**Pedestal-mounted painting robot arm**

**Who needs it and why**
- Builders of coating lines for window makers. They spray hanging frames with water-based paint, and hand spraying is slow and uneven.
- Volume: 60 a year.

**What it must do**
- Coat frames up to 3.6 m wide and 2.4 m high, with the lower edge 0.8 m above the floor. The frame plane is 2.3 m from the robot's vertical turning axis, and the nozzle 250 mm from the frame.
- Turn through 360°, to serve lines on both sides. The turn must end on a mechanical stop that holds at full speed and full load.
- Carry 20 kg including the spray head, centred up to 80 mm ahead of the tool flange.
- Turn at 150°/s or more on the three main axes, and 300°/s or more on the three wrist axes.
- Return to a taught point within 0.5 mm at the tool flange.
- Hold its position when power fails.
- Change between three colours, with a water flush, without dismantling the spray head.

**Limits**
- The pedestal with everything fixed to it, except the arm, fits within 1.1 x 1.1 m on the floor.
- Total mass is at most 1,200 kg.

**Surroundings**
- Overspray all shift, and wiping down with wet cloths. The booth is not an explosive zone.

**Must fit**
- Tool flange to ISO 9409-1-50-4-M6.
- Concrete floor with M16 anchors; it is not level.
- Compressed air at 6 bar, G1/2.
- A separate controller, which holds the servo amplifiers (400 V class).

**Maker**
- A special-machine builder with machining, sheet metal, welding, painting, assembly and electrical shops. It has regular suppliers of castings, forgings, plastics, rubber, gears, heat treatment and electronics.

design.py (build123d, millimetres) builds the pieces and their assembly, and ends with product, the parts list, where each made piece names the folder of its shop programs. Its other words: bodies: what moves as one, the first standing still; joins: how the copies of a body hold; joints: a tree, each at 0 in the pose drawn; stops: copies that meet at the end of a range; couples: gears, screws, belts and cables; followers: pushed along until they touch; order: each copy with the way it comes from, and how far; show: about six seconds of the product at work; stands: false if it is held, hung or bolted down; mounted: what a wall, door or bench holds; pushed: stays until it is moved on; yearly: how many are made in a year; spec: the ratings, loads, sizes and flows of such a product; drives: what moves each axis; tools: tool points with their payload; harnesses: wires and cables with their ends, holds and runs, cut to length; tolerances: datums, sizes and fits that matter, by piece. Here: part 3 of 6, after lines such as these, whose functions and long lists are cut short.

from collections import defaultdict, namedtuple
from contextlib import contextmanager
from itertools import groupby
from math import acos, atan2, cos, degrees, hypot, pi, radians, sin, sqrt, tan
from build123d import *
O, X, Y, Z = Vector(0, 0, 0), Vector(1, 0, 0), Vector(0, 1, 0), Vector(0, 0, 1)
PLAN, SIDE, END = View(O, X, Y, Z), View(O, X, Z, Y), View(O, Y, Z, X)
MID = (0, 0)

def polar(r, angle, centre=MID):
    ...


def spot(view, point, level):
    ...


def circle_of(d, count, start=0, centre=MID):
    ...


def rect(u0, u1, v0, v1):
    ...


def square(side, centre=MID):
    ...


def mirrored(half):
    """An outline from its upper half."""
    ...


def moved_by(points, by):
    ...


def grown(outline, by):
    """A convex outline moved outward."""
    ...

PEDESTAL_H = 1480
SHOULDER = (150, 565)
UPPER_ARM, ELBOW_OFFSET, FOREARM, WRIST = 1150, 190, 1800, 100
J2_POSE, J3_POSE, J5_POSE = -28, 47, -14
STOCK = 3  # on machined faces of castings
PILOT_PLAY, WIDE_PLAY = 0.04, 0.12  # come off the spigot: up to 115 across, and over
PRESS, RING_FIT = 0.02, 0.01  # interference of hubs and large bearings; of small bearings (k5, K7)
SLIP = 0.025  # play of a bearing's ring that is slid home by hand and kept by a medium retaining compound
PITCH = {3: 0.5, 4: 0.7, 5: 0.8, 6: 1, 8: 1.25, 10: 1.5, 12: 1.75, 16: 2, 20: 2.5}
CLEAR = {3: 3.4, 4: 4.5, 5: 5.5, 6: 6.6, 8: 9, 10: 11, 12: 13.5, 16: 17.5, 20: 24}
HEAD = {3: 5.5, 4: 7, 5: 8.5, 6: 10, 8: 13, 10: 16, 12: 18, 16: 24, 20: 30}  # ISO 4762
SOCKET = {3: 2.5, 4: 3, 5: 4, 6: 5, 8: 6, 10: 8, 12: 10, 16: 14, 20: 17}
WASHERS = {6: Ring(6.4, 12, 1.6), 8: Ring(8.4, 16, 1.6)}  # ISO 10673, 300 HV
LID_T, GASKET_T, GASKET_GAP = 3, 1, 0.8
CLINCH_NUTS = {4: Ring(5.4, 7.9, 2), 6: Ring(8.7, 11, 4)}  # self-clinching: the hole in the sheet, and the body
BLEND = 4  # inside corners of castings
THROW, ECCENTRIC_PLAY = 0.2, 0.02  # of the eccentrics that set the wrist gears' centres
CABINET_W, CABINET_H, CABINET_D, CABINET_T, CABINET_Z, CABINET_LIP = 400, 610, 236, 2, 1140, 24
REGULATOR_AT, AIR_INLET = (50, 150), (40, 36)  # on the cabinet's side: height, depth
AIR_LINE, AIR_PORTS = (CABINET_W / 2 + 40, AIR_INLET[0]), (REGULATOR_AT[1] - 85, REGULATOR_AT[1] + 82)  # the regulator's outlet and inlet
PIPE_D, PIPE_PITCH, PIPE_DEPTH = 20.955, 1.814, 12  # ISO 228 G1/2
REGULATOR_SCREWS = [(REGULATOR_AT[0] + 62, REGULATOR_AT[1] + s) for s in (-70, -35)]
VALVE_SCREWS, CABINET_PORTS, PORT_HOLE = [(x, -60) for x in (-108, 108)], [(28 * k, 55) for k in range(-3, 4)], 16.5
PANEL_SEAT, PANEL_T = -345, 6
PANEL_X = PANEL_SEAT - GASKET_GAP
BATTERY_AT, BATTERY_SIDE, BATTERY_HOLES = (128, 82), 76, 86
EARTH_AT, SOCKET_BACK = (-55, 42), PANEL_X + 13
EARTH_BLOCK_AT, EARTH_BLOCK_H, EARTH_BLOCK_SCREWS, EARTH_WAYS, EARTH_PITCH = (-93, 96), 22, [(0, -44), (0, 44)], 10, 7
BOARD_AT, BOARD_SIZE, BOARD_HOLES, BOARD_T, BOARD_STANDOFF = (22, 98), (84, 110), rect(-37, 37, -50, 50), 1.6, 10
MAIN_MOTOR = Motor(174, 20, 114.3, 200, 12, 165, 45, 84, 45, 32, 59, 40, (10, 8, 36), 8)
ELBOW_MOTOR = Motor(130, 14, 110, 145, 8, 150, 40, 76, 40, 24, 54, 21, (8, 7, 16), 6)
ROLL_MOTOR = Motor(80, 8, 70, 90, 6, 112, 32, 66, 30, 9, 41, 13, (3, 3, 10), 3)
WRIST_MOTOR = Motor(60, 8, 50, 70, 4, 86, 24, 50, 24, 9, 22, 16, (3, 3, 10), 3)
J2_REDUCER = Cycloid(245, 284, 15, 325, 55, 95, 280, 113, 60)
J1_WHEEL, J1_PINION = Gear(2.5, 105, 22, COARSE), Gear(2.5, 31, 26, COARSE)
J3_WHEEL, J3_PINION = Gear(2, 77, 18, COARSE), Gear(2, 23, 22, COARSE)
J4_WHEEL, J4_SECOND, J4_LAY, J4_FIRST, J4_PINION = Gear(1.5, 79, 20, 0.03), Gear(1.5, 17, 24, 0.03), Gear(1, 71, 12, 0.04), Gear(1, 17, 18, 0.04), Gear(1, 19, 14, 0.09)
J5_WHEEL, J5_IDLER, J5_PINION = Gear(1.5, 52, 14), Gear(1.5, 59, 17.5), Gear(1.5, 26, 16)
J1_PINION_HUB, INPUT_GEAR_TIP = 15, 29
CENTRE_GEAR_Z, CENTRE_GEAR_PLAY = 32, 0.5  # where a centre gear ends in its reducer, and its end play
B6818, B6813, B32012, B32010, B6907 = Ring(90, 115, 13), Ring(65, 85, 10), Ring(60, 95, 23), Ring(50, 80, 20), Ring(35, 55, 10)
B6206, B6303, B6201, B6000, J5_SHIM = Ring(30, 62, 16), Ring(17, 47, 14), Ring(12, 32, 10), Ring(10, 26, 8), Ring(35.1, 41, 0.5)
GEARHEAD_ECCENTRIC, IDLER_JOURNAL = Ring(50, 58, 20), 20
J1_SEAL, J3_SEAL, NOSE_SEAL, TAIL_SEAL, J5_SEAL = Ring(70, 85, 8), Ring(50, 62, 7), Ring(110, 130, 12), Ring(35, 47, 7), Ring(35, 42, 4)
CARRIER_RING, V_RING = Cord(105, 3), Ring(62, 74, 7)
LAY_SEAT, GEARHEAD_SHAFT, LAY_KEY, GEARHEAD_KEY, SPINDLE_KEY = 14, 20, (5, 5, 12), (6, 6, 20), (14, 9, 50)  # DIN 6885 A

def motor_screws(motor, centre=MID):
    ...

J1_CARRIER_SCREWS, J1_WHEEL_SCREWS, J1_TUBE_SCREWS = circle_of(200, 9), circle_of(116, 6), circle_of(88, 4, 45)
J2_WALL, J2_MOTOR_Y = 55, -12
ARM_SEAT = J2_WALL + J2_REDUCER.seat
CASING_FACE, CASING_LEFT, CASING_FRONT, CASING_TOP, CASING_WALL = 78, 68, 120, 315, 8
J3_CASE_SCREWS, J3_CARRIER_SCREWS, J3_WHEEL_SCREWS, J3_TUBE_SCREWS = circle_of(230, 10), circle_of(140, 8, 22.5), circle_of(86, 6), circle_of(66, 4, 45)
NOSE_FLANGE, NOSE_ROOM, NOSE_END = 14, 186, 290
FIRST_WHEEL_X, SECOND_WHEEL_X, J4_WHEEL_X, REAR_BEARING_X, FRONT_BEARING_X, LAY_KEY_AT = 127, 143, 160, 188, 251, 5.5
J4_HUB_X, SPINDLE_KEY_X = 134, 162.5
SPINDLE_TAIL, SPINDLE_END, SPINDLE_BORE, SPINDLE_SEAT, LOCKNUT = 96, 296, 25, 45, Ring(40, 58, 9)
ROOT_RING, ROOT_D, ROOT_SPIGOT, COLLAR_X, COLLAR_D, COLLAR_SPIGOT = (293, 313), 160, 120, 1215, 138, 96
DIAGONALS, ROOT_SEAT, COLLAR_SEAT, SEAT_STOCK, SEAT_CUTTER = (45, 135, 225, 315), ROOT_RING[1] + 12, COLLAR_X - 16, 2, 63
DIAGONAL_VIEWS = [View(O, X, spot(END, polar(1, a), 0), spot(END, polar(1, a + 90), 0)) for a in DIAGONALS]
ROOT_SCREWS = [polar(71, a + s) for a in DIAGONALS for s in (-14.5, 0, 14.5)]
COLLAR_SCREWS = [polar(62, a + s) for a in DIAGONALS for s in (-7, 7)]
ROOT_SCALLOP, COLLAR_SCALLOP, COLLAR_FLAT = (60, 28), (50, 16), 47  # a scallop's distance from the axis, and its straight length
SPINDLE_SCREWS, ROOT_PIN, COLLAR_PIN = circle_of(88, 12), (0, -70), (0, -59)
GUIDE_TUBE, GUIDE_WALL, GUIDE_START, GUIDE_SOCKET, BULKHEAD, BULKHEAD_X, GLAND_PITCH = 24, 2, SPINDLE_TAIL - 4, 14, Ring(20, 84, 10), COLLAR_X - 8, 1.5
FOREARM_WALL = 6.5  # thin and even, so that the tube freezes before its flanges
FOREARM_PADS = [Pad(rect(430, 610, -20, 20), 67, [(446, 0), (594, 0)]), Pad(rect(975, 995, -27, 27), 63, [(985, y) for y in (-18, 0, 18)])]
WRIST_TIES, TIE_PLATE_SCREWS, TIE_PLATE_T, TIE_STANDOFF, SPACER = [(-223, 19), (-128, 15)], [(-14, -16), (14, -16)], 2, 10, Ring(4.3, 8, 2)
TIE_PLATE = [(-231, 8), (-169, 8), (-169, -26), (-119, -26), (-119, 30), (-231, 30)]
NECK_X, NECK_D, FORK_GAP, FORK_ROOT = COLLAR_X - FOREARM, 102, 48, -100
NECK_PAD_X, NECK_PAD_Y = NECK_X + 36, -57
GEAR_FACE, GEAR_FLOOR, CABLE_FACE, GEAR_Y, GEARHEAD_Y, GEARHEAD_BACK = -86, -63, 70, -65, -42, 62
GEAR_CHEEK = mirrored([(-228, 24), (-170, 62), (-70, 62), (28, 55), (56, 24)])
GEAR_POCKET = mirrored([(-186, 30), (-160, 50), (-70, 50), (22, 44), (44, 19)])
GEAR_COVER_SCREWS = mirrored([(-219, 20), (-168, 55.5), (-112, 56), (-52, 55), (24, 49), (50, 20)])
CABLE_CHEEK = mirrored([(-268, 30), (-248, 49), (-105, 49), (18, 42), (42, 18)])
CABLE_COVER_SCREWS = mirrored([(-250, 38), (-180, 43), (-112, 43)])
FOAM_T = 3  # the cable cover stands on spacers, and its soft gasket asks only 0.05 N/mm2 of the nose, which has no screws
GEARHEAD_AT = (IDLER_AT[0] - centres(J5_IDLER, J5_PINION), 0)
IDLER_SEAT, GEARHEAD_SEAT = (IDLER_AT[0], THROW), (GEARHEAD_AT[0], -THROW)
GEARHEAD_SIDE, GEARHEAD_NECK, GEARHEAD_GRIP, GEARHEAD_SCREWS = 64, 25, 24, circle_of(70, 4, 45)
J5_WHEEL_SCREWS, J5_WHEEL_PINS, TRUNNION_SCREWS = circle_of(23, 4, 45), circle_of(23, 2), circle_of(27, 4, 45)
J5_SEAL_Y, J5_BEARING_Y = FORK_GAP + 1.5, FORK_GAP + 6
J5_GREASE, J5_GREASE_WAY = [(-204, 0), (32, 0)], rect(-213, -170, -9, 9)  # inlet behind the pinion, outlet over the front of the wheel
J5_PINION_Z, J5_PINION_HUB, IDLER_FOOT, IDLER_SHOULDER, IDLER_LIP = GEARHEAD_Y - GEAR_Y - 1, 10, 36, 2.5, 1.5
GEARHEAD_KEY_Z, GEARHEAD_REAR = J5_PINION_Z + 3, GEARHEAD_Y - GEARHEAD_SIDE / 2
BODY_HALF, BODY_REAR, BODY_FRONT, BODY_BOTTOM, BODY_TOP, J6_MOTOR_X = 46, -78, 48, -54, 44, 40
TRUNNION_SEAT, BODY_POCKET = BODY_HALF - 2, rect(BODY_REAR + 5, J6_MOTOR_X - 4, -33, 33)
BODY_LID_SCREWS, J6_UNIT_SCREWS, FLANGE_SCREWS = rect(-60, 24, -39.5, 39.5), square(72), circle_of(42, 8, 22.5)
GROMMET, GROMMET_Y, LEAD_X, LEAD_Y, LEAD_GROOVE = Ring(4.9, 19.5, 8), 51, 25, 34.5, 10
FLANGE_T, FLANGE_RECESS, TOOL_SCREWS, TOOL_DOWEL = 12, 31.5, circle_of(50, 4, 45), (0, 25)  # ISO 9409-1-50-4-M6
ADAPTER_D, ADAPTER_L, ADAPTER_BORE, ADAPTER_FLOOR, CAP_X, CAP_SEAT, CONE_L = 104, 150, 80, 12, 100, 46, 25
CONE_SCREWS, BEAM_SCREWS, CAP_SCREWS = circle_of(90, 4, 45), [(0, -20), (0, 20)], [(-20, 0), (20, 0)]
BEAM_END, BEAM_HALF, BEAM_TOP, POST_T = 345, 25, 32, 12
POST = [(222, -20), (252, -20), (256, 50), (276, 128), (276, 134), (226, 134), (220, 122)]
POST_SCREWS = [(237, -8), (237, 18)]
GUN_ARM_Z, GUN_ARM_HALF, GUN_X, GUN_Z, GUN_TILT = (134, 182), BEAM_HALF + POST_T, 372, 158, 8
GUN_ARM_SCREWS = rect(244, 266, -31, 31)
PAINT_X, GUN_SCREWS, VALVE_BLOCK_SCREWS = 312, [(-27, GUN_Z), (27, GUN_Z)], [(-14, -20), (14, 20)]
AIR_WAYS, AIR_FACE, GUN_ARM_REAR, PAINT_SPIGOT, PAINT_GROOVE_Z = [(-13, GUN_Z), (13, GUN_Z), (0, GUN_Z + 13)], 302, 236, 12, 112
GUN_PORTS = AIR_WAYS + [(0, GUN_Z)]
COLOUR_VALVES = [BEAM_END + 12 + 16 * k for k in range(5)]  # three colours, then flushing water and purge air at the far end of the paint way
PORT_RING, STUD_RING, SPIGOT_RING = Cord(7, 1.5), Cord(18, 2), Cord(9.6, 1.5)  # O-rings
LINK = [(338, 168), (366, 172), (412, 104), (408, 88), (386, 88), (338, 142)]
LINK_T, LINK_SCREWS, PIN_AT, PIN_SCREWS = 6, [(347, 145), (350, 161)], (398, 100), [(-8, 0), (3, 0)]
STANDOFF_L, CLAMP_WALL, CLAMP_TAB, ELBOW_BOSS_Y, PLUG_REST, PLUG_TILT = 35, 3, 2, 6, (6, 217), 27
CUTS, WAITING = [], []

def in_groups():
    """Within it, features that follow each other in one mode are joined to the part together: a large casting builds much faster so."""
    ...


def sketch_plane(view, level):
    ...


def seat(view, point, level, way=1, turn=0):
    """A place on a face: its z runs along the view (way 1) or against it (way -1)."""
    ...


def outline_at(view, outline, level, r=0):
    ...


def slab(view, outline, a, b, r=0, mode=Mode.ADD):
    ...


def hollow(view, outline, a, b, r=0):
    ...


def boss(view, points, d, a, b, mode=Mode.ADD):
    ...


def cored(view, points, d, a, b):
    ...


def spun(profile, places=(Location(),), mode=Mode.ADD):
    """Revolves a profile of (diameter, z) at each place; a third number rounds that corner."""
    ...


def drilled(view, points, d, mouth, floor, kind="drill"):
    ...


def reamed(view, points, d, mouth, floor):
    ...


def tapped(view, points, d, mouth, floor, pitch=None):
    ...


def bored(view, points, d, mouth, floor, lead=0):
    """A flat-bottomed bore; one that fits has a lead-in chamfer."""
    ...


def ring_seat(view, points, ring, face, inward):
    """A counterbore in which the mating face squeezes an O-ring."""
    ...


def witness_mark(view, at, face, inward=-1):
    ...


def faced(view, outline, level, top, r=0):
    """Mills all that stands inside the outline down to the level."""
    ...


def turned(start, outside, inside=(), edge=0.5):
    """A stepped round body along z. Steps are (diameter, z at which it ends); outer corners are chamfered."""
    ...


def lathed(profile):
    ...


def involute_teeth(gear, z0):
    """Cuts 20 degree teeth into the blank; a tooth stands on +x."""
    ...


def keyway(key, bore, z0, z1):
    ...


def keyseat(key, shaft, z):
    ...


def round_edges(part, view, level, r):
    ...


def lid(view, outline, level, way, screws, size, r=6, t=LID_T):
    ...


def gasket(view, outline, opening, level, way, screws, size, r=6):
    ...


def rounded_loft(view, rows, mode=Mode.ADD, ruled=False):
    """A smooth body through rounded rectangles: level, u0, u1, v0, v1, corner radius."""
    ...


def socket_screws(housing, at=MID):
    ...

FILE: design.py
def make_root_ring():
    rear, front = ROOT_RING
    with BuildPart() as part:
        turned(rear, [(ROOT_D, front)], [(NOSE_SEAL.bore, SPINDLE_END), (SPINDLE_BORE + 3, front - 4), (ROOT_SPIGOT, front)], 1)
        tapped(PLAN, ROOT_SCREWS, 8, front, rear - 3)
        drilled(PLAN, SPINDLE_SCREWS, CLEAR[8], front - 4, SPINDLE_END - 1)
        drilled(PLAN, [ROOT_PIN], 6, front, front - 8.5)
        witness_mark(SIDE, (0, front - 8), ROOT_D / 2)
    return part.part


# ---- Gears
def centre_wheel(gear, bore, screws, size):
    with BuildPart() as part:
        turned(0, [(gear.module * (gear.teeth + 2), gear.width)], [(bore, 10), (gear.module * (gear.teeth - 12), gear.width)])
        involute_teeth(gear, 0)
        drilled(PLAN, screws, CLEAR[size], 10, -1)
    return part.part


def keyed_gear(gear, bore, key, hub=None, nose=()):
    """The teeth start at z = 0; a hub of (diameter, length) lies before them, and the nose's steps behind."""
    start, steps = -hub[1] if hub else 0, [*([(hub[0], 0)] if hub else []), (gear.module * (gear.teeth + 2), gear.width), *nose]
    with BuildPart() as part:
        turned(start, steps, [(bore, steps[-1][1])], 0.3)
        involute_teeth(gear, 0)
        keyway(key, bore, start, steps[-1][1])
    return part.part


def eccentric(bore, outside, width):
    """Drawn at the middle of its setting. It goes in wet with slow retaining compound, and a pin spanner turns it until its mesh has its play; the throw is too small for the load to turn it."""
    with BuildPart() as part:
        turned(0, [(outside, width)], [(round(bore) - 2, width)], 0.3)
        bored(PLAN, [(THROW, 0)], bore, width, -0.5, 0.3)
        drilled(PLAN, circle_of((bore + outside) / 2, 4), 1.5, width, width - 3)
    return part.part


def make_gearhead_eccentric():
    bore, outside, width = GEARHEAD_ECCENTRIC
    return eccentric(bore, outside - ECCENTRIC_PLAY, width)


def make_idler_eccentric():
    return eccentric(IDLER_JOURNAL, B6206.bore + RING_FIT, B6206.width)


def lay_shaft(gear, wheel_x, teeth_x, rear, front):
    """No anvil reaches behind its bearings, so its journals (f6) slide into them, in retaining compound."""
    shoulder = wheel_x + J4_LAY.width
    with BuildPart() as part:
        turned(CASING_FRONT - rear.width, [(rear.bore - SLIP, CASING_FRONT), (LAY_SEAT + PRESS, shoulder), *([(18, teeth_x)] if teeth_x > shoulder else []),
                                            (gear.module * (gear.teeth + 2), teeth_x + gear.width), (front.bore + 3, NOSE_ROOM), (front.bore - SLIP, NOSE_ROOM + front.width)], edge=0.3)
        involute_teeth(gear, teeth_x)
        keyseat(LAY_KEY, LAY_SEAT, wheel_x + LAY_KEY_AT)
    return part.part


def make_j1_wheel():
    return centre_wheel(J1_WHEEL, B6818.bore + 2, J1_WHEEL_SCREWS, 8)


def make_j3_wheel():
    return centre_wheel(J3_WHEEL, B6813.bore + 2, J3_WHEEL_SCREWS, 6)


def make_j1_pinion():
    return keyed_gear(J1_PINION, MAIN_MOTOR.shaft, MAIN_MOTOR.key, (50, J1_PINION_HUB))


def make_j3_pinion():
    return keyed_gear(J3_PINION, ELBOW_MOTOR.shaft, ELBOW_MOTOR.key)


def make_j4_pinion():
    return keyed_gear(J4_PINION, ROLL_MOTOR.shaft, ROLL_MOTOR.key)


def make_j4_lay_wheel():
    return keyed_gear(J4_LAY, LAY_SEAT, LAY_KEY)


def make_j4_first_shaft():
    return lay_shaft(J4_FIRST, FIRST_WHEEL_X, FIRST_WHEEL_X + J4_LAY.width, B6000, B6000)


def make_j4_second_shaft():
    return lay_shaft(J4_SECOND, SECOND_WHEEL_X, J4_WHEEL_X - 2, B6201, B6303)


def make_j4_wheel():
    return keyed_gear(J4_WHEEL, SPINDLE_SEAT, SPINDLE_KEY, (66, J4_WHEEL_X - J4_HUB_X), [(66, NOSE_ROOM - J4_WHEEL_X), (59, REAR_BEARING_X - J4_WHEEL_X)])


def make_j5_pinion():
    return keyed_gear(J5_PINION, GEARHEAD_SHAFT, GEARHEAD_KEY, (34, J5_PINION_HUB))


def make_j5_idler():
    with BuildPart() as part:
        turned(0, [(J5_IDLER.module * (J5_IDLER.teeth + 2), J5_IDLER.width)], [(56, IDLER_LIP), (B6206.outside - PRESS, J5_IDLER.width)], 0.3)
        involute_teeth(J5_IDLER, 0)
    return part.part


def make_idler_pin():
    top = IDLER_SHOULDER + B6206.width - 0.2
    with BuildPart() as part:
        turned(-13, [(IDLER_FOOT + 3 * PRESS, 0), (42, 1.5), (37, IDLER_SHOULDER), (IDLER_JOURNAL - ECCENTRIC_PLAY, top)])
        tapped(PLAN, [MID], 5, top, 6)
    return part.part


def make_j5_wheel():
    """Wheel and right trunnion in one; z counts outward from the middle of the wrist."""
    top = J5_WHEEL.width - GEAR_Y
    with BuildPart() as part:
        turned(TRUNNION_SEAT, [(B6907.bore - SLIP, J5_BEARING_Y + B6907.width), (41, -GEAR_Y), (J5_WHEEL.module * (J5_WHEEL.teeth + 2), top)])
        involute_teeth(J5_WHEEL, -GEAR_Y)
        bored(PLAN, J5_WHEEL_SCREWS, 9.5, top, TRUNNION_SEAT + 26)
        drilled(PLAN, J5_WHEEL_SCREWS, CLEAR[5], TRUNNION_SEAT + 26, TRUNNION_SEAT - 1)
        drilled(PLAN, J5_WHEEL_PINS, 6, TRUNNION_SEAT, TRUNNION_SEAT + 8.5)
    return part.part


# ---- Forearm and wrist
def scallops(distance, length, a, b):
    """Takes out four stadiums that lie across the forearm's diagonals."""
    with BuildSketch(sketch_plane(END, min(a, b))) as sketch:
        with PolarLocations(distance + SEAT_CUTTER / 2, len(DIAGONALS), DIAGONALS[0]):
            SlotCenterToCenter(length, SEAT_CUTTER, rotation=90)
    extrude(sketch.sketch, abs(b - a), dir=X, mode=Mode.SUBTRACT)


def screw_seats(scallop, level, way):
    """A disc cutter reaches behind the flange, whose joint face looks along way."""
    scallops(*scallop, level, level - way * SEAT_STOCK)
    CUTS.append(dict(kind="backface", at=[spot(END, polar(scallop[0] + SEAT_CUTTER / 2, a), level) for a in DIAGONALS], up=X * way, d=SEAT_CUTTER, length=scallop[1], depth=SEAT_STOCK))


def collar_flats(inset=0):
    """They leave room for a straight driver on the collar's screws."""
    end = COLLAR_SEAT - SEAT_STOCK
    for view in DIAGONAL_VIEWS:
        hollow(view, moved_by([(end, COLLAR_FLAT), (end, 70), (end - 130, 70), (end - 130, 58), (end - 70, COLLAR_FLAT)], (0, -inset)), -40, 40)


def forearm_casting():
    rear, root, collar, axis = ROOT_RING[1], ROOT_SEAT + SEAT_STOCK, COLLAR_SEAT - SEAT_STOCK, [seat(END, MID, 0)]
    with BuildPart() as core:
        spun([(0, rear - 5), (104, rear - 5), (104, rear + 100), (123 - 2 * FOREARM_WALL, rear + 150), (114 - 2 * FOREARM_WALL, COLLAR_X - 150), (106 - 2 * FOREARM_WALL, collar - 7),
              (78, collar), (78, COLLAR_X + 5), (0, COLLAR_X + 5)], axis)
        collar_flats(FOREARM_WALL)
        for view in DIAGONAL_VIEWS:  # lugs for the fixture's screws
            hollow(view, rect(ROOT_SEAT - 4, ROOT_SEAT + 6, 19, 60), -10, 10)
    with BuildPart() as part:
        spun([(0, rear - 5), (ROOT_D, rear - 5), (ROOT_D, root + 2, 4), (124, rear + 85, 120), (114, COLLAR_X - 150), (106, collar, BLEND), (COLLAR_D, collar), (COLLAR_D, COLLAR_X + 5), (0, COLLAR_X + 5)], axis)
        for pad in FOREARM_PADS:
            slab(PLAN, pad.outline, 45, pad.top, 8)
        scallops(ROOT_SCALLOP[0] - 1, ROOT_SCALLOP[1] + 2, root, rear + 90)
        for view in DIAGONAL_VIEWS:
            hollow(view, [(rear + 90, ROOT_SCALLOP[0] - 1), (rear + 150, 64), (rear + 90, 64)], -30, 30)
        collar_flats()
        add(core.part, mode=Mode.SUBTRACT)
    return part.part


def make_forearm():
    casting = forearm_casting()
    with BuildPart() as part:
        add(casting)
        tapped(END, circle_of(58, 4, 45), 8, ROOT_SEAT - 4, ROOT_SEAT + 9)  # fixture holes
        for face, way, spigot, screws, size, pin, scallop, back in ((ROOT_RING[1], -1, ROOT_SPIGOT - WIDE_PLAY, ROOT_SCREWS, 8, ROOT_PIN, ROOT_SCALLOP, ROOT_SEAT),
                                                                    (COLLAR_X, 1, COLLAR_SPIGOT - PILOT_PLAY, COLLAR_SCREWS, 6, COLLAR_PIN, COLLAR_SCALLOP, COLLAR_SEAT)):
            bored(END, [MID], 170, face + 5 * way, face + 3 * way)
            spun([(spigot - 1, 3), (170, 3), (170, 0), (spigot, 0), (spigot, 2.5)], [seat(END, MID, face, way)], Mode.SUBTRACT)
            CUTS.append(dict(kind="spigot", at=[spot(END, MID, face + 3 * way)], up=X * way, d=spigot, outside=170, depth=3, lead=0.5))
            screw_seats(scallop, back, way)
            drilled(END, screws, CLEAR[size], face + 5 * way, back - way * (SEAT_STOCK + 1))
            drilled(END, [pin], 6, face, face - way * 8.5)
        bored(END, [MID], BULKHEAD.outside, COLLAR_X + 3, BULKHEAD_X, 0.5)
        for pad in FOREARM_PADS:
            tapped(PLAN, pad.holes, 6, pad.top, pad.top - 7)
    return part.part


def make_guide_tube():
    """It lines the J4 spindle and carries the wrist's wires to the collar; its tail is free to slide as it warms."""
    with BuildPart() as part:
        boss(END, [MID], GUIDE_TUBE, GUIDE_START, BULKHEAD_X)
        cored(END, [MID], GUIDE_TUBE - 2 * GUIDE_WALL, GUIDE_START, BULKHEAD_X)
    return part.part


def make_forearm_bulkhead():
    with BuildPart() as part:
        turned(-GUIDE_SOCKET, [(GUIDE_TUBE + 8, 0), (BULKHEAD.outside + 3 * PRESS, BULKHEAD.width)], [(GUIDE_TUBE - 0.1, 0), (BULKHEAD.bore, BULKHEAD.width)])
    return part.part

def wrist_head_casting():
    with BuildPart() as part, in_groups():
        rounded_loft(END, [(-420, -49, 49, -49, 49, 48), (-370, -53, 52, -51, 51, 44), (-320, -62, 58, -52, 52, 30), (-270, -73, 64, -53, 53, 18), (-220, -80, 66, -54, 54, 12),
                           (-170, -80, 66, -55, 55, 10), (FORK_ROOT, -80, 66, -55, 55, 10)])
        spun([(0, NECK_X - STOCK), (COLLAR_D, NECK_X - STOCK), (COLLAR_D, NECK_X + 16, 2), (NECK_D, NECK_X + 16, 5), (NECK_D, -400), (NECK_D - 8, -340), (0, -340)], [seat(END, MID, 0)])
        slab(SIDE, rect(NECK_PAD_X - 10, NECK_PAD_X + 10, -18, 18), NECK_PAD_Y, NECK_PAD_Y + 12, 4)  # equipment pad
        slab(SIDE, GEAR_CHEEK, GEAR_FACE - STOCK, -FORK_GAP, 14)
        slab(SIDE, CABLE_CHEEK, FORK_GAP, CABLE_FACE + STOCK, 18)
        # the motor room
        cored(END, [MID], NECK_D - 14, NECK_X - STOCK, -250)
        rounded_loft(END, [(-400, -42, 42, -42, 42, 40), (-370, -46, 45, -43, 43, 36), (-300, -57, 52, -45, 45, 18), (-235, -68, 56, -46, 46, 10)], Mode.SUBTRACT, ruled=True)
        hollow(END, rect(GEARHEAD_Y - 8, 56, -46, 46), -240, FORK_ROOT - 7, 8)
        slab(SIDE, square(GEARHEAD_SIDE + 4, GEARHEAD_AT), GEARHEAD_Y - 10, GEARHEAD_Y + 2, 10)
        hollow(SIDE, mirrored([(-260, 17), (-236, 36), (FORK_ROOT - 7, 36)]), 50, CABLE_FACE + STOCK, 8)
        hollow(SIDE, rect(-120, -33, -28, 28), 56, CABLE_FACE + STOCK, 8)
        hollow(SIDE, grown(GEAR_POCKET, -2), GEAR_FACE - STOCK, GEAR_FLOOR - 2, 10)
        cored(SIDE, [MID], J5_SEAL.bore - 4, GEAR_FACE, CABLE_FACE + STOCK)
    return part.part


def make_wrist_head():
    casting = wrist_head_casting()
    with BuildPart() as part, in_groups():
        add(casting)
        faced(SIDE, rect(-330, 160, -170, 170), GEAR_FACE, GEAR_FACE - STOCK)
        faced(SIDE, GEAR_POCKET, GEAR_FLOOR, GEAR_FACE, 11)
        faced(SIDE, J5_GREASE_WAY, GEAR_FACE + 8, GEAR_FACE, 8.5)
        bored(SIDE, [IDLER_SEAT], IDLER_FOOT, GEAR_FLOOR, -FORK_GAP + 1, 0.5)
        bored(SIDE, [GEARHEAD_SEAT], GEARHEAD_ECCENTRIC.outside, GEAR_FLOOR, GEARHEAD_Y + 3, 0.5)
        tapped(SIDE, GEAR_COVER_SCREWS, 4, GEAR_FACE, GEAR_FACE + 9)
        faced(SIDE, rect(-370, 150, -160, 160), CABLE_FACE, CABLE_FACE + STOCK)
        faced(SIDE, square(GEARHEAD_SIDE + 6, GEARHEAD_AT), GEARHEAD_Y, GEARHEAD_Y + 2, 11)
        tapped(SIDE, moved_by(GEARHEAD_SCREWS, GEARHEAD_AT), 5, GEARHEAD_Y, GEARHEAD_Y - 13)
        for side, face in ((-1, GEAR_FLOOR), (1, CABLE_FACE)):  # the seats of bearing and seal
            bored(SIDE, [MID], B6907.outside - PRESS, face, side * J5_BEARING_Y, 0.5)
            bored(SIDE, [MID], 49, side * J5_BEARING_Y, side * (J5_SEAL_Y + J5_SEAL.width))
            bored(SIDE, [MID], J5_SEAL.outside, side * (J5_SEAL_Y + J5_SEAL.width), side * J5_SEAL_Y, 0.3)
            bored(SIDE, [MID], J5_SEAL.bore + 2, side * J5_SEAL_Y, side * (FORK_GAP - 1))
        tapped(SIDE, CABLE_COVER_SCREWS, 4, CABLE_FACE, CABLE_FACE - 10)
        faced(END, square(340), NECK_X, NECK_X - STOCK)
        bored(END, [MID], COLLAR_SPIGOT, NECK_X, NECK_X + 4, 0.5)
        tapped(END, COLLAR_SCREWS, 6, NECK_X, NECK_X + 18.5)
        drilled(END, [COLLAR_PIN], 6, NECK_X, NECK_X + 8.5)
        tapped(SIDE, [(NECK_PAD_X, z) for z in (-11, 0, 11)], 4, NECK_PAD_Y, NECK_PAD_Y + 8)
        witness_mark(PLAN, (0, FORK_GAP + 5), 43.2)
    return part.part


def make_gear_cover_gasket():
    blank = gasket(SIDE, GEAR_CHEEK, GEAR_POCKET, GEAR_FACE, -1, GEAR_COVER_SCREWS, 4, 14)
    with BuildPart() as part:
        add(blank)
        hollow(SIDE, J5_GREASE_WAY, GEAR_FACE, GEAR_FACE - GASKET_T, 8.5)
    return part.part


def make_gear_cover():
    blank = lid(SIDE, GEAR_CHEEK, GEAR_FACE, -1, GEAR_COVER_SCREWS, 4, r=14)
    with BuildPart() as part:
        add(blank)
        cored(SIDE, J5_GREASE, CLINCH_NUTS[6].bore, GEAR_FACE, GEAR_FACE - LID_T)
    return part.part


def make_tie_plate():
    under = GEARHEAD_SIDE / 2 + TIE_STANDOFF
    blank = lid(SIDE, TIE_PLATE, under, 1, moved_by(TIE_PLATE_SCREWS, GEARHEAD_AT), 4, 3, TIE_PLATE_T)
    with BuildPart() as part:
        add(blank)
        for tie in WRIST_TIES:
            for side in (-1, 1):
                hollow(SIDE, moved_by(rect(-3, 3, side * 4, side * 7), tie), under, under + TIE_PLATE_T, 1)
    return part.part


def make_wrist_cable_cover_gasket():
    top = CABLE_FACE + FOAM_T
    with BuildPart() as opening:
        slab(SIDE, grown(CABLE_CHEEK, -6.5), CABLE_FACE, top, 11.5)
        cored(SIDE, CABLE_COVER_SCREWS, 20, CABLE_FACE, top)
    with BuildPart() as part:
        slab(SIDE, CABLE_CHEEK, CABLE_FACE, top, 18)
        add(opening.part, mode=Mode.SUBTRACT)
        cored(SIDE, CABLE_COVER_SCREWS, SPACER.outside, CABLE_FACE, top)
    return part.part


def wrist_cable_cover_casting():
    top, rear = CABLE_FACE + 30, CABLE_CHEEK[0][0]
    bevel = [(rear - 7, top - 25), (rear + 42, top + 10), (rear - 7, top + 10)]
    with BuildPart() as room:
        slab(SIDE, grown(CABLE_CHEEK, -6.5), CABLE_FACE - 2, top - 4, 11.5)
        round_edges(room, SIDE, top - 4, 4)
        hollow(PLAN, moved_by(bevel, (0, -5)), -60, 60)
        cored(SIDE, CABLE_COVER_SCREWS, 27, CABLE_FACE - 2, top)
    with BuildPart() as part:
        loft([outline_at(SIDE, grown(CABLE_CHEEK, -by), y, 18 - by).face() for by, y in ((0, CABLE_FACE - 2), (2, top))])
        round_edges(part, SIDE, top, 8)
        hollow(PLAN, bevel, -60, 60)
        add(room.part, mode=Mode.SUBTRACT)
        cored(SIDE, CABLE_COVER_SCREWS, 18, CABLE_FACE + 8, top)  # scallops
    return part.part


def make_wrist_cable_cover():
    casting = wrist_cable_cover_casting()
    with BuildPart() as part:
        add(casting)
        faced(SIDE, grown(CABLE_CHEEK, 100), CABLE_FACE, CABLE_FACE - 2)
        drilled(SIDE, CABLE_COVER_SCREWS, CLEAR[4], CABLE_FACE, CABLE_FACE + 10)
    return part.part


def make_trunnion():
    shoulder = J5_BEARING_Y + B6907.width + J5_SHIM.width
    with BuildPart() as part:
        turned(TRUNNION_SEAT, [(B6907.bore - SLIP, shoulder), (41, shoulder + 2)], [(18, shoulder + 2)])
        drilled(PLAN, TRUNNION_SCREWS, CLEAR[4], shoulder + 2, TRUNNION_SEAT - 1)
    return part.part


def make_tilting_body():
    with BuildPart() as part:
        slab(SIDE, [(BODY_REAR, BODY_BOTTOM), (BODY_FRONT, BODY_BOTTOM), (BODY_FRONT, BODY_TOP), (BODY_REAR + 12, BODY_TOP), (BODY_REAR, BODY_TOP - 8)], -BODY_HALF, BODY_HALF)
        faced(PLAN, BODY_POCKET, 33, BODY_BOTTOM, 11)
        bored(END, [MID], 80, BODY_FRONT, J6_MOTOR_X - 16, 0.5)
        tapped(END, J6_UNIT_SCREWS, 5, BODY_FRONT, BODY_FRONT - 10)
        for side, screws, size in ((-1, J5_WHEEL_SCREWS, 5), (1, TRUNNION_SCREWS, 4)):
            bored(SIDE, [MID], B6907.bore, side * BODY_HALF, side * TRUNNION_SEAT, 0.3)
            tapped(SIDE, screws, size, side * TRUNNION_SEAT, side * 31)
        drilled(SIDE, J5_WHEEL_PINS, 6, -TRUNNION_SEAT, 8.5 - TRUNNION_SEAT)
        drilled(SIDE, [MID], 18, TRUNNION_SEAT, 32)
        bored(END, [(LEAD_Y, 0)], LEAD_GROOVE, J6_MOTOR_X - 16, 0)  # the motor's leads slide in along it
        tapped(PLAN, BODY_LID_SCREWS, 4, BODY_BOTTOM, BODY_BOTTOM + 9)
        witness_mark(PLAN, (0, BODY_HALF - 5), BODY_TOP)
    return part.part


def make_body_lid():
    return lid(PLAN, rect(BODY_REAR, BODY_FRONT + 4, -BODY_HALF, BODY_HALF), BODY_BOTTOM, -1, BODY_LID_SCREWS, 4, r=3)


def make_body_lid_gasket():
    return gasket(PLAN, rect(BODY_REAR, BODY_FRONT, -BODY_HALF, BODY_HALF), BODY_POCKET, BODY_BOTTOM, -1, BODY_LID_SCREWS, 4, 3)


def make_tool_flange():
    with BuildPart() as part:
        turned(-FLANGE_T - 3, [(24 - PILOT_PLAY, -FLANGE_T), (63, 0)], [(12, -6), (FLANGE_RECESS, 0)])
        bored(PLAN, FLANGE_SCREWS, 8, 0, -4.5)
        drilled(PLAN, FLANGE_SCREWS, CLEAR[4], -4.5, -FLANGE_T - 1)
        tapped(PLAN, TOOL_SCREWS, 6, 0, -FLANGE_T - 2.5)
        reamed(PLAN, [TOOL_DOWEL], 6, 0, -8.5)
        witness_mark(END, (0, 4 - FLANGE_T), 31.5)
    return part.part


# ---- Spray head
def make_tool_adapter():
    with BuildPart() as part:
        turned(-4, [(FLANGE_RECESS - PILOT_PLAY, 0), (ADAPTER_D, ADAPTER_L)], [(0, ADAPTER_FLOOR), (ADAPTER_BORE, ADAPTER_L)], 1)
        drilled(PLAN, TOOL_SCREWS, CLEAR[6], 0, ADAPTER_FLOOR + 1)
        reamed(PLAN, [TOOL_DOWEL], 6, 0, 8.5)
        tapped(PLAN, CONE_SCREWS, 5, ADAPTER_L, ADAPTER_L - 15)
        bored(END, [(0, CAP_X)], 62, -ADAPTER_D / 2, -CAP_SEAT)
        drilled(END, [(0, CAP_X)], 24, -CAP_SEAT, -35)
        tapped(END, [(v, CAP_X + u) for u, v in CAP_SCREWS], 4, -CAP_SEAT, -36)
    return part.part


def make_adapter_cap():
    with BuildPart() as part:
        turned(0, [(60, 14)], edge=3)
        bored(PLAN, CAP_SCREWS, 8, 14, 8)
        drilled(PLAN, CAP_SCREWS, CLEAR[4], 8, -1)
    return part.part


def make_adapter_cone():
    with BuildPart() as part:
        spigot = ADAPTER_BORE - PILOT_PLAY
        lathed([(0, CONE_L - 14), (68, CONE_L - 14), (68, -4), (spigot - 1, -4), (spigot, -3.5), (spigot, 0), (ADAPTER_D - 2, 0), (ADAPTER_D, 1), (ADAPTER_D, 12), (101, 20), (84, CONE_L), (0, CONE_L)])
        bored(PLAN, CONE_SCREWS, 9.5, CONE_L, 8)
        drilled(PLAN, CONE_SCREWS, CLEAR[5], 8, -1)
        drilled(PLAN, BEAM_SCREWS, CLEAR[8], CONE_L - 14, CONE_L + 1)
    return part.part


def make_tool_beam():
    rear = ADAPTER_L + CONE_L
    with BuildPart() as part:
        slab(SIDE, rect(rear, BEAM_END, -BEAM_TOP, BEAM_TOP), -BEAM_HALF, BEAM_HALF)
        for outline in (rect(rear + 4, 229, -12, 12), rect(200, 229, -29, 29), rect(245, 298, -29, 29), rect(270, 326, -29, -7)):  # lightening pockets
            faced(SIDE, outline, 3 - BEAM_HALF, BEAM_HALF, 9)
        faced(SIDE, rect(270, 326, -29, 29), 14, BEAM_HALF, 9)
        tapped(END, BEAM_SCREWS, 8, rear, rear + 19)
        tapped(END, VALVE_BLOCK_SCREWS, 6, BEAM_END, BEAM_END - 14)
        for side in (-1, 1):
            tapped(SIDE, POST_SCREWS, 6, side * BEAM_HALF, side * (BEAM_HALF - 15))
        tapped(PLAN, [(PAINT_X, 0)], 16, BEAM_TOP, BEAM_TOP - 15, 1.5)
        drilled(PLAN, [(PAINT_X, 0)], 6, BEAM_TOP, -3)  # paint way from the colour valves to the regulator
        drilled(END, [MID], 6, BEAM_END, PAINT_X - 3)
        ring_seat(END, [MID], PORT_RING, BEAM_END, -1)
        ring_seat(PLAN, [(PAINT_X, 0)], STUD_RING, BEAM_TOP, -1)
    return part.part


def make_gun_post():
    with BuildPart() as part:
        slab(SIDE, POST, -POST_T / 2, POST_T / 2)
        drilled(SIDE, POST_SCREWS, CLEAR[6], POST_T / 2, -POST_T / 2 - 1)
        tapped(PLAN, [(x, 0) for x, y in GUN_ARM_SCREWS if y > 0], 5, GUN_ARM_Z[0], GUN_ARM_Z[0] - 12)
    return part.part


def make_gun_arm():
    low, high = GUN_ARM_Z
    with BuildPart() as part:
        slab(SIDE, [(GUN_ARM_REAR, low), (GUN_X, low), (GUN_X, high - 3), (GUN_X - 12, high), (GUN_ARM_REAR, high)], -GUN_ARM_HALF, GUN_ARM_HALF)
        # a slot for the air hoses, and lightening pockets
        faced(PLAN, rect(GUN_ARM_REAR - 20, AIR_FACE, -24, 24), high + 1, low, 6.5)
        faced(PLAN, rect(274, 355, 20, 34.5), high - 3, low, 6.5)
        faced(PLAN, rect(274, 340, -34.5, -20), high - 3, low, 6.5)
        faced(PLAN, rect(PAINT_X + 11, 355, -17.5, 34.5), GUN_Z - 7, low, 6.5)
        faced(PLAN, rect(AIR_FACE - 16, AIR_FACE, -28, 28), high - 3, low, 6.5)  # the fittings' sealing face runs out flat into the pockets
        bored(PLAN, GUN_ARM_SCREWS, 9.5, high, low + 25)
        drilled(PLAN, GUN_ARM_SCREWS, CLEAR[5], low + 25, low - 1)
        tapped(END, GUN_SCREWS, 6, GUN_X, GUN_X - 13)
        tapped(SIDE, LINK_SCREWS, 4, -GUN_ARM_HALF, 12 - GUN_ARM_HALF)
        bored(PLAN, [(PAINT_X, 0)], PAINT_SPIGOT, low, GUN_Z + 4, 1)  # paint way
        drilled(END, [(0, GUN_Z)], 6, GUN_X, PAINT_X)
        drilled(END, AIR_WAYS, 6, GUN_X, 322)  # atomising, fan and trigger air
        drilled(END, AIR_WAYS, 6, AIR_FACE, 324)
        tapped(END, AIR_WAYS, 10, AIR_FACE, AIR_FACE + 10, 1)
        ring_seat(END, GUN_PORTS, PORT_RING, GUN_X, -1)
    return part.part


def make_teach_pin():
    with BuildPart() as part:
        lathed([(0, -14), (17, -14), (18, -13.5), (18, 30), (3, 44), (0, 44)])
        faced(END, rect(-30, 30, -40, 70), -6, -9)
        tapped(END, [(v, u) for u, v in PIN_SCREWS], 4, -6, 11)
    return part.part


def make_pin_link():
    with BuildPart() as part:
        slab(SIDE, LINK, -GUN_ARM_HALF - LINK_T, -GUN_ARM_HALF, 5)
        drilled(SIDE, LINK_SCREWS + moved_by(PIN_SCREWS, PIN_AT), CLEAR[4], -GUN_ARM_HALF - LINK_T, 1 - GUN_ARM_HALF)
    return part.part


# ---- Bought parts
def thread(d, view, points, a, b, male=False, pitch=None):
    return [{"male": male, "d": d, "pitch": pitch or PITCH[d], "from": list(spot(view, p, a)), "to": list(spot(view, p, b))} for p in points]


def hexagon(across):
    return circle_of(across / cos(pi / 6), 6)


def make_cap_screw(d, length):
    with BuildPart() as part:
        spun([(0, -length), (d - 1, -length), (d, 0.5 - length), (d, 0), (HEAD[d], 0), (HEAD[d], 0.9 * d), (HEAD[d] - 0.2 * d, d), (0, d)])
        hollow(PLAN, hexagon(SOCKET[d]), 0.45 * d, d)
    return part.part


def make_washer_screw(d, length):
    """Its captive washer spreads the load on aluminium."""
    screw, washer = make_cap_screw(d, length), WASHERS[d]
    with BuildPart() as part:
        boss(PLAN, [MID], washer.outside, 0, washer.width)
        with Locations((0, 0, washer.width)):
            add(screw)
    return part.part


def make_button_screw(d, length):
    with BuildPart() as part:
        spun([(0, -length), (d - 1, -length), (d, 0.5 - length), (d, 0), (1.9 * d, 0), (1.9 * d, 0.4), (1.6 * d, 0.33 * d), (0.9 * d, 0.55 * d), (0, 0.55 * d)])
        hollow(PLAN, hexagon(SOCKET[d - 1]), 0.22 * d, d)
    return part.part


def make_nut(d, across, height):
    with BuildPart() as part:
        slab(PLAN, hexagon(across), 0, height)
        cored(PLAN, [MID], d, 0, height)
    return part.part


def make_clinch_nut(d):
    shank, outside, height = CLINCH_NUTS[d]
    with BuildPart() as part:
        turned(-0.9, [(shank, 0), (outside, height)], [(d, height)], 0)
    return part.part


def make_diamond_pin():
    """Its shank is pressed in (p6); its head bears on two lands only, on +x and -x, and takes up 0.08 along y."""
    with BuildPart() as part:
        turned(0, [(6 + PRESS, 8), (6 - PILOT_PLAY, 16)], edge=0.3)
        for side in (-1, 1):
            hollow(PLAN, [(x, side * y) for x, y in ((-4, 0.2), (0, 2.2), (4, 0.2), (4, 4), (-4, 4))], 8, 16)
    return part.part


def make_spring_pin(d, length):
    with BuildPart() as part:
        turned(0, [(d, length)], [(0.6 * d, length)], 0.4)
        hollow(PLAN, rect(0, d, -0.3, 0.3), 0, length)
    return part.part


def clamp_loop(bore):
    """The middle of a clamp's loop, from its screw."""
    return Vector(bore / 2 + CLAMP_WALL + 8, 0, bore / 2 + CLAMP_WALL)


def make_cable_clamp(bore):
    x, _, z = clamp_loop(bore)
    with BuildPart() as part:
        slab(PLAN, rect(-7, x + 2, -7, 7), 0, CLAMP_TAB, 3)
        boss(SIDE, [(x, z)], 2 * z - 0.4, -8, 8)
        cored(SIDE, [(x, z)], bore, -8, 8)
        cored(PLAN, [MID], CLEAR[6], 0, CLAMP_TAB)
    return part.part


def make_v_ring():
    d, outside, w = V_RING
    with BuildPart() as part:
        spun([(d - 1.4, 0), (d + 10, 0), (d + 10, 3), (d + 4, 3.8), (outside, w - 0.6), (outside - 1, w + 0.3), (d - 1.4, 4.6)])
    return part.part


def make_blanking_plug(head, height):
    with BuildPart() as part:
        turned(-10, [(8.6, 0), (head, height)], edge=1)
    return part.part


def make_ring(bore, outside, width):
    with BuildPart() as part:
        turned(0, [(outside, width)], [(bore, width)], 0.3 * (width > 4))
    return part.part


def make_race(size, inner):
    track = size.bore + 0.32 * (size.outside - size.bore)
    return make_ring(size.bore, track, size.width) if inner else make_ring(track + 0.1, size.outside, size.width)


def make_lip_seal(size):
    d, outside, w = size
    with BuildPart() as part:
        spun([(d + 2, 0), (outside, 0), (outside, w), (outside - 3, w), (outside - 3, 2), (d + 5, 2), (d + 4, w - 1), (d + 1, w - 1), (d - 0.2, w - 2.5)])
    return part.part


def make_twin_lip_seal(size):
    d, outside, w = size
    with BuildPart() as part:
        spun([(d + 2, 0), (outside, 0), (outside, w), (d + 2, w), (d - 0.2, w - 0.6), (d + 2, w / 2), (d - 0.2, 0.6)])
    return part.part


def make_o_ring(bore, cord):
    with BuildPart() as part:
        Torus((bore + cord) / 2, cord / 2)
    return part.part


def make_key(key):
    with BuildPart() as part:
        with BuildSketch(Plane.YZ):
            SlotOverall(key[2], key[0], rotation=90)
        extrude(amount=key[1])
    return part.part


def make_buffer(across, height, d, length):
    with BuildPart() as part:
        turned(0, [(across, height)], edge=2)
        boss(PLAN, [MID], d, -length, 0)
    return part.part


def make_grease_plug():
    with BuildPart() as part:
        turned(-8, [(10, 0), (14, 3)])
        hollow(PLAN, hexagon(5), -2, 3)
    return part.part


def make_cable_gland():
    with BuildPart() as part:
        slab(PLAN, hexagon(24), 0, 4)
        slab(PLAN, hexagon(24), 8, 18)
        turned(-8, [(BULKHEAD.bore, 18), (22, 23)])
        cored(PLAN, [MID], 12.5, -8, 23)
    return part.part


def make_standoff(across, length, d, stud_length, thread_length):
    with BuildPart() as part:
        slab(PLAN, hexagon(across), 0, length)
        boss(PLAN, [MID], d, -stud_length, 0)
        cored(PLAN, [MID], d, length - thread_length, length)
    return part.part


def make_locknut():
    with BuildPart() as part:
        turned(0, [(LOCKNUT.outside, LOCKNUT.width)], [(LOCKNUT.bore, LOCKNUT.width)])
        with PolarLocations(LOCKNUT.outside / 2, 4):
            Box(5, 6, 2 * LOCKNUT.width, mode=Mode.SUBTRACT)
    return part.part


def motor_sockets(m):
    """The mouths of the power and the pulse coder socket."""
    return Vector(m.side / 2 + 12, 0, m.brake - m.body + 22), Vector(m.cap_d / 2 + 10, 0, -m.body - m.cap / 2)


def rotor_d(m):
    return round(0.58 * m.side)


def motor_section(m):
    half, flat = m.side / 2, m.pcd / sqrt(2) - (HEAD[m.screw] + 3) / sqrt(2) - m.side / 2
    return mirrored([(-half, flat), (-flat, half), (flat, half), (half, flat)])


def make_motor_stator(m, leads=False):
    half, corner = m.side / 2, (m.pcd + HEAD[m.screw] + 1) / sqrt(2) - m.side / 2
    with BuildPart() as part:
        slab(PLAN, mirrored([(-half, corner), (-corner, half), (corner, half), (half, corner)]), -m.flange, 0)
        slab(PLAN, motor_section(m), m.brake - m.body, -m.flange)
        turned(0, [(m.pilot - PILOT_PLAY, 3)])
        if m is not WRIST_MOTOR:
            boss(END, [(0, motor_sockets(m)[0].Z)], 24, half - 1, motor_sockets(m)[0].X)
        if leads:  # their outlet looks to the rear
            slab(PLAN, rect(half - 1, LEAD_Y + 3.5, -4, 4), LEAD_X - J6_MOTOR_X, 2 - m.flange, 1)
        cored(PLAN, motor_screws(m), CLEAR[m.screw], -m.flange, 0)
        cored(PLAN, [MID], rotor_d(m) + 2, m.brake - m.body, -m.flange)
        cored(PLAN, [MID], m.shaft + 4.1, -m.flange, 3)
    return part.part


def make_motor_rotor(m):
    disc = m.brake / 2 - m.body
    with BuildPart() as part:
        turned(-m.body - m.cap / 2, [(m.cap_d - 20, 2 - m.body - m.cap / 2), (8, -m.body), (m.shaft + 4, disc - 3), (rotor_d(m), disc + 3), (m.shaft + 4, m.brake - m.body + 2),
                                     (rotor_d(m), -m.flange - 2), (m.shaft + 4, m.reach - m.seat), (m.shaft, m.reach)], edge=0)
        keyseat(m.key, m.shaft, m.reach - m.seat / 2)
        cored(PLAN, [MID], m.end_screw, m.reach - 2.5 * m.end_screw, m.reach)
    return part.part


def make_motor_brake(m):
    disc = m.brake / 2 - m.body
    with BuildPart() as part:
        slab(PLAN, motor_section(m), -m.body, m.brake - m.body, 4)
        cored(PLAN, [MID], m.shaft + 4.1, -m.body, m.brake - m.body)
        cored(PLAN, [MID], rotor_d(m) + 2, disc - 3.1, disc + 3.1)
    return part.part


def make_motor_encoder(m):
    with BuildPart() as part:
        turned(-m.body - m.cap, [(m.cap_d, -m.body)], [(0, 3 - m.body - m.cap), (m.cap_d - 8, -m.body)], 1.5)
        if m is not WRIST_MOTOR:
            boss(END, [(0, motor_sockets(m)[1].Z)], 16, m.cap_d / 2 - 3, motor_sockets(m)[1].X)
    return part.part


def make_reducer_case(r, screws, size, grip=40):
    middle = (r.nose_z + r.length) / 2
    with BuildPart() as part:
        turned(r.nose_z, [(r.nose, r.flange_z), (r.outside, r.seat), (r.pilot - WIDE_PLAY, r.length)], [(r.carrier, middle - 15), (r.carrier - 14, middle + 15), (r.carrier, r.length)], 1)
        spun([(r.pilot - 3.2, r.seat + 1.6), (r.pilot + 1, r.seat + 1.6), (r.pilot + 1, r.seat + 4.4), (r.pilot - 3.2, r.seat + 4.4)], mode=Mode.SUBTRACT)
        cored(PLAN, screws, CLEAR[size], r.flange_z, r.seat)
        if r.seat - grip > r.flange_z:
            cored(PLAN, screws, HEAD[size] + 2, r.flange_z, r.seat - grip)
    return part.part


def make_reducer_carrier(r, *patterns):
    middle = (r.nose_z + r.length) / 2
    with BuildPart() as part:
        turned(0, [(r.carrier - WIDE_PLAY, middle - 15.05), (r.carrier - 15, middle + 15.05), (r.carrier - WIDE_PLAY, r.length - 2)],
               [(r.bore - 14, CENTRE_GEAR_Z - CENTRE_GEAR_PLAY), (r.bore, r.length - 2)], 1)
        for screws, size, depth in patterns:
            cored(PLAN, screws, size, 0, depth)
    return part.part


def make_reducer_centre_gear(r, bearing, wheel_z, bearing_z, screws, size):
    """It comes loose with its reducer, and drops into the carrier's bore. Its journal is m5."""
    end, flange = bearing_z + bearing.width, 2 * hypot(*screws[0]) + 2 * size
    with BuildPart() as part:
        turned(CENTRE_GEAR_Z, [(r.bore - 0.1, wheel_z - 12), (flange, wheel_z), (bearing.bore + 2 - PILOT_PLAY, bearing_z), (bearing.bore + PRESS, end)], [(bearing.bore - 10, end)])
        cored(PLAN, screws, size, wheel_z - 12, wheel_z)
    return part.part


def make_reducer_input_gear():
    m, r = MAIN_MOTOR, J2_REDUCER
    end = ARM_SEAT - J2_MOTOR_Y - m.reach + m.seat
    with BuildPart() as part:
        turned(INPUT_GEAR_TIP, [(r.bore - 16, 60), (r.bore - 1, end)], [(CLEAR[m.end_screw], end - m.seat - 2), (m.shaft, end)])
        keyway(m.key, m.shaft, end - m.seat - 2, end)
    return part.part


def make_gearhead_case():
    m, axis = WRIST_MOTOR, (0, GEARHEAD_Y)
    with BuildPart() as part:
        slab(PLAN, square(GEARHEAD_SIDE), GEARHEAD_REAR, 0, 6)
        slab(END, square(m.side, axis), -GEARHEAD_BACK, -24, 4)
        turned(0, [(GEARHEAD_ECCENTRIC.bore - ECCENTRIC_PLAY, 10)])
        cored(PLAN, [MID], GEARHEAD_NECK + 0.1, -12, 10)
        cored(PLAN, [MID], 52, GEARHEAD_Y + 7.9, -11.9)
        cored(END, [axis], 14.1, -GEARHEAD_BACK, -11.9)
        cored(END, [axis], 34, -42.1, -33.9)
        cored(END, [axis], m.pilot, -GEARHEAD_BACK, 4 - GEARHEAD_BACK)
        cored(END, motor_screws(m, axis), m.screw, -GEARHEAD_BACK, 10 - GEARHEAD_BACK)
        cored(PLAN, GEARHEAD_SCREWS, 6, -GEARHEAD_GRIP, 0)
        cored(PLAN, GEARHEAD_SCREWS, 10, GEARHEAD_REAR, -GEARHEAD_GRIP)
        cored(PLAN, TIE_PLATE_SCREWS, 4, GEARHEAD_REAR, GEARHEAD_REAR + 9)
    return part.part


def make_gearhead_output():
    tip = J5_PINION_Z + J5_PINION.width - 1
    with BuildPart() as part:
        turned(GEARHEAD_Y + 8, [(50, -12), (GEARHEAD_NECK, J5_PINION_Z - J5_PINION_HUB), (GEARHEAD_SHAFT, tip)], edge=0)
        keyseat(GEARHEAD_KEY, GEARHEAD_SHAFT, GEARHEAD_KEY_Z)
        cored(PLAN, [MID], 5, tip - 12, tip)
    return part.part


def make_gearhead_input():
    """It sits on the motor's shaft, and is drawn in the motor's frame."""
    m, tip = WRIST_MOTOR, GEARHEAD_BACK - 12
    with BuildPart() as part:
        turned(m.reach - m.seat, [(14, GEARHEAD_BACK - 42), (32, GEARHEAD_BACK - 34), (14, tip)], [(m.shaft, m.reach + 1), (0, tip)], 0)
        keyway(m.key, m.shaft, 0, m.reach + 1)
    return part.part


def make_wave_generator():
    m = WRIST_MOTOR
    with BuildPart() as part:
        turned(0, [(50, 12), (20, m.seat + 1)], [(m.shaft, m.seat + 1)], 0)
        keyway(m.key, m.shaft, 0, m.seat + 1)
    return part.part


def make_strain_wave_case():
    m, flange = WRIST_MOTOR, BODY_FRONT - J6_MOTOR_X
    with BuildPart() as part:
        slab(PLAN, square(86), flange, flange + 12, 6)
        cored(PLAN, [MID], 70, flange, flange + 12)
        turned(0, [(80 - PILOT_PLAY, flange + 12), (82, 45)], [(m.pilot, 4), (55, 29.95), (68, 40.05), (60.1, 45)])
        cored(PLAN, J6_UNIT_SCREWS, CLEAR[5], flange, flange + 12)
        cored(PLAN, motor_screws(m), m.screw, 0, 10)
        witness_mark(END, (0, 41), 41)
    return part.part


def make_flexspline():
    end = WRIST - FLANGE_T - J6_MOTOR_X
    with BuildPart() as part:
        turned(5, [(54, 30), (67.9, 40), (60, end)], [(50.2, 31), (0, end - 4), (24, end)], 0)
        cored(PLAN, FLANGE_SCREWS, 4, end - 11, end)
    return part.part


def make_bulkhead_socket(housing):
    (w, h), half = housing.cut, housing.holes[1] / 2 - 5.5
    with BuildPart() as part:
        slab(PLAN, rect(-22, 22, -half - 11, half + 11), 0, 4, 4)
        slab(PLAN, rect(-21, 21, -half, half), 4, 28, 4)
        slab(PLAN, rect(1 - w / 2, w / 2 - 1, 1 - h / 2, h / 2 - 1), PANEL_X - PANEL_T - SOCKET_BACK, 0, 2)
        hollow(PLAN, rect(-17, 17, 4 - half, half - 4), 16, 28, 2)
        for side in (-1, 1):
            boss(END, [(14 - half, 16), (half - 14, 16)], 12, side * 20, side * 27)
        cored(PLAN, socket_screws(housing), CLEAR[4], 0, 4)
    return part.part


def make_earth_block():
    half = (EARTH_WAYS + 1) * EARTH_PITCH / 2
    with BuildPart() as part:
        slab(PLAN, rect(-9, 9, -half - 12, half + 12), 0, 4, 2)
        slab(PLAN, rect(-9, 9, -half, half), 4, EARTH_BLOCK_H, 1)
        cored(PLAN, EARTH_BLOCK_SCREWS, CLEAR[4], 0, 4)
    return part.part


def make_battery_box():
    with BuildPart() as part:
        slab(PLAN, square(BATTERY_HOLES + 12), 0, 4, 5)
        slab(PLAN, square(BATTERY_SIDE - 1), -60, 20, 6)
        cored(PLAN, square(BATTERY_HOLES), CLEAR[4], 0, 4)
    return part.part


def make_coder_board():
    with BuildPart() as part:
        Box(*BOARD_SIZE, BOARD_T, align=(Align.CENTER, Align.CENTER, Align.MIN))
        cored(PLAN, BOARD_HOLES, 3.2, 0, BOARD_T)
    return part.part


def make_air_regulator():
    wall, (y, z), (outlet, inlet) = CABINET_W / 2, REGULATOR_AT, AIR_PORTS
    with BuildPart() as part:
        slab(END, rect(y - 30, y + 72, z - 82, z - 22), wall, wall + LID_T, 5)
        slab(SIDE, rect(wall + LID_T, wall + 78, outlet, z - 12), y - 35, y + 50, 8)
        slab(SIDE, rect(wall + 10, wall + 72, z - 14, inlet), y - 32, y + 48, 8)
        spun([(0, -172), (14, -172), (14, -155), (44, -153), (60, -142), (60, -30), (0, -30)], [seat(SIDE, (wall + 42, z - 50), y)])
        boss(SIDE, [(wall + 42, z + 22), (wall + 42, z + 66)], 20, y + 40, y + 76)
        boss(END, [(y + 82, z + 22)], 46, wall + 30, wall + 58)
        cored(END, REGULATOR_SCREWS, CLEAR[4], wall, wall + LID_T)
        cored(PLAN, [AIR_LINE], 10, outlet, inlet)
        for port, way in zip(AIR_PORTS, (1, -1)):
            cored(PLAN, [AIR_LINE], PIPE_D, port, port + way * PIPE_DEPTH)
    return part.part


def make_air_elbow():
    rise, reach = AIR_LINE[0] - CABINET_W / 2, AIR_PORTS[0] - AIR_INLET[1] - 7
    with BuildPart() as part:
        turned(-20, [(16, 0), (22, rise + 12)])
        boss(SIDE, [(0, rise)], 18, 0, reach)
        cored(PLAN, [MID], 6.5, -20, rise + 4)
        cored(SIDE, [(0, rise)], 6, 0, reach)
        cored(SIDE, [(0, rise)], 8, reach - 16, reach)
    return part.part


def make_stem_adapter():
    with BuildPart() as part:
        turned(-9, [(PIPE_D, 1), (8, 23)])
        slab(PLAN, hexagon(24), 0, 6)
        cored(PLAN, [MID], 6, -9, 23)
    return part.part


def make_bulkhead():
    with BuildPart() as part:
        turned(-14, [(16, 0), (21, 14)], [(6, 14)])
    return part.part


def make_valve_socket():
    with BuildPart() as part:
        turned(-14, [(16, 0), (21, 14)], [(12, -5), (0, 14)])
    return part.part


def make_air_fitting():
    with BuildPart() as part:
        turned(-8, [(10, 0), (14, 14)], [(6, 2), (8, 14)])
    return part.part

def make_valve_terminal(regulators=0):
    with BuildPart() as part:
        slab(PLAN, rect(-118, 118, -45, 45), 0, LID_T, 4)
        slab(PLAN, rect(-98, 98, -45, 45), LID_T, 72, 2)
        for k, (x, _) in enumerate(CABINET_PORTS[1:-1]):
            half, top = (13, 130) if k < regulators else (7, 98)
            slab(PLAN, rect(x - half, x + half, -40, 40), 72, top)
        cored(PLAN, [(x, 0) for x, y in VALVE_SCREWS], CLEAR[4], 0, LID_T)
    return part.part


def make_colour_valve_block():
    with BuildPart() as part:
        slab(END, rect(-28, 28, -35, 35), BEAM_END, BEAM_END + 88, 3)
        boss(SIDE, [(x, 0) for x in COLOUR_VALVES], 14, 27, 41)
        cored(SIDE, [(x, 0) for x in COLOUR_VALVES], 5, 0, 41)
        boss(SIDE, [(x, -22) for x in COLOUR_VALVES], 13, 27, 38)  # pilot air
        cored(SIDE, [(x, -22) for x in COLOUR_VALVES], 8, 28, 38)
        cored(END, [MID], 6, BEAM_END, COLOUR_VALVES[-1] + 3)
        cored(END, VALVE_BLOCK_SCREWS, CLEAR[6], BEAM_END, BEAM_END + 14)
        cored(END, VALVE_BLOCK_SCREWS, 12, BEAM_END + 14, BEAM_END + 88)
    return part.part


def make_paint_regulator_body():
    with BuildPart() as part:
        turned(-12, [(16, 0), (54, 24)], [(6, 24)], 1.5)
    return part.part


def make_paint_regulator_valve():
    with BuildPart() as part:
        turned(24, [(50, 40)], [(6, 40)], 1)
        for x in (-9, 9):  # the dump valve's outlet and its pilot
            boss(SIDE, [(x, 32)], 13, 18, 38)
            cored(SIDE, [(x, 32)], 8, 28, 38)
    return part.part


def make_paint_regulator_handle():
    with BuildPart() as part:
        boss(SIDE, [(0, 32)], 16, -42, -25)
    return part.part


def make_paint_regulator_bonnet():
    with BuildPart() as part:
        turned(40, [(60, 63)], [(6, 63)], 2)
    return part.part


def make_paint_regulator_head():
    with BuildPart() as part:
        slab(PLAN, rect(-28, 30, -24, 24), 63, 99, 5)
        turned(98, [(PAINT_SPIGOT - PILOT_PLAY, GUN_Z - BEAM_TOP - 6)])
        spun(rect(SPIGOT_RING.bore, PAINT_SPIGOT, PAINT_GROOVE_Z - 1, PAINT_GROOVE_Z + 1), mode=Mode.SUBTRACT)
        cored(PLAN, [MID], 6, 63, GUN_Z)
    return part.part


def make_paint_regulator_knob():
    with BuildPart() as part:
        spun([(0, 30), (34, 30), (34, 40), (22, 50), (0, 50)], [seat(END, (0, 81), 0)])
    return part.part


GUN_BARREL = Pos(GUN_X + 5, 0, GUN_Z) * Rot(0, GUN_TILT, 0) * seat(END, MID, 0)


def make_spray_gun():
    with BuildPart() as part:
        slab(END, rect(-35, 35, GUN_Z - 22, GUN_Z + 21), GUN_X, GUN_X + 9, 5)
        spun([(0, 0), (34, 0), (34, 10), (40, 14), (40, 58), (34, 60), (34, 68), (42, 70), (42, 86), (36, 88), (36, 94), (44, 96), (44, 112), (30, 118), (14, 120), (8, 128), (0, 128)], [GUN_BARREL])
        spun([(0, 110), (11, 110), (7, 132), (0, 132)], [GUN_BARREL * Pos(s * 15, 0) for s in (-1, 1)])  # the air cap's horns
        spun([(0, -8), (5, -8), (5, 110), (1.5, 120), (1.5, 129), (0, 129)], [GUN_BARREL], Mode.SUBTRACT)
        cored(END, GUN_SCREWS, CLEAR[6], GUN_X, GUN_X + 9)
        cored(END, AIR_WAYS, 5, GUN_X, GUN_X + 6)
    return part.part


FLOOR = Rot(0, 0, -90)
BASE = TURRET = FLOOR * Pos(0, 0, PEDESTAL_H)
ARM = TURRET * Pos(SHOULDER[0], 0, SHOULDER[1]) * Rot(0, J2_POSE, 0)
CASING = ARM * Pos(0, 0, UPPER_ARM) * Rot(0, J3_POSE, 0)
FORE = CASING * Pos(0, 0, ELBOW_OFFSET)
FORK = FORE * Pos(FOREARM, 0, 0)
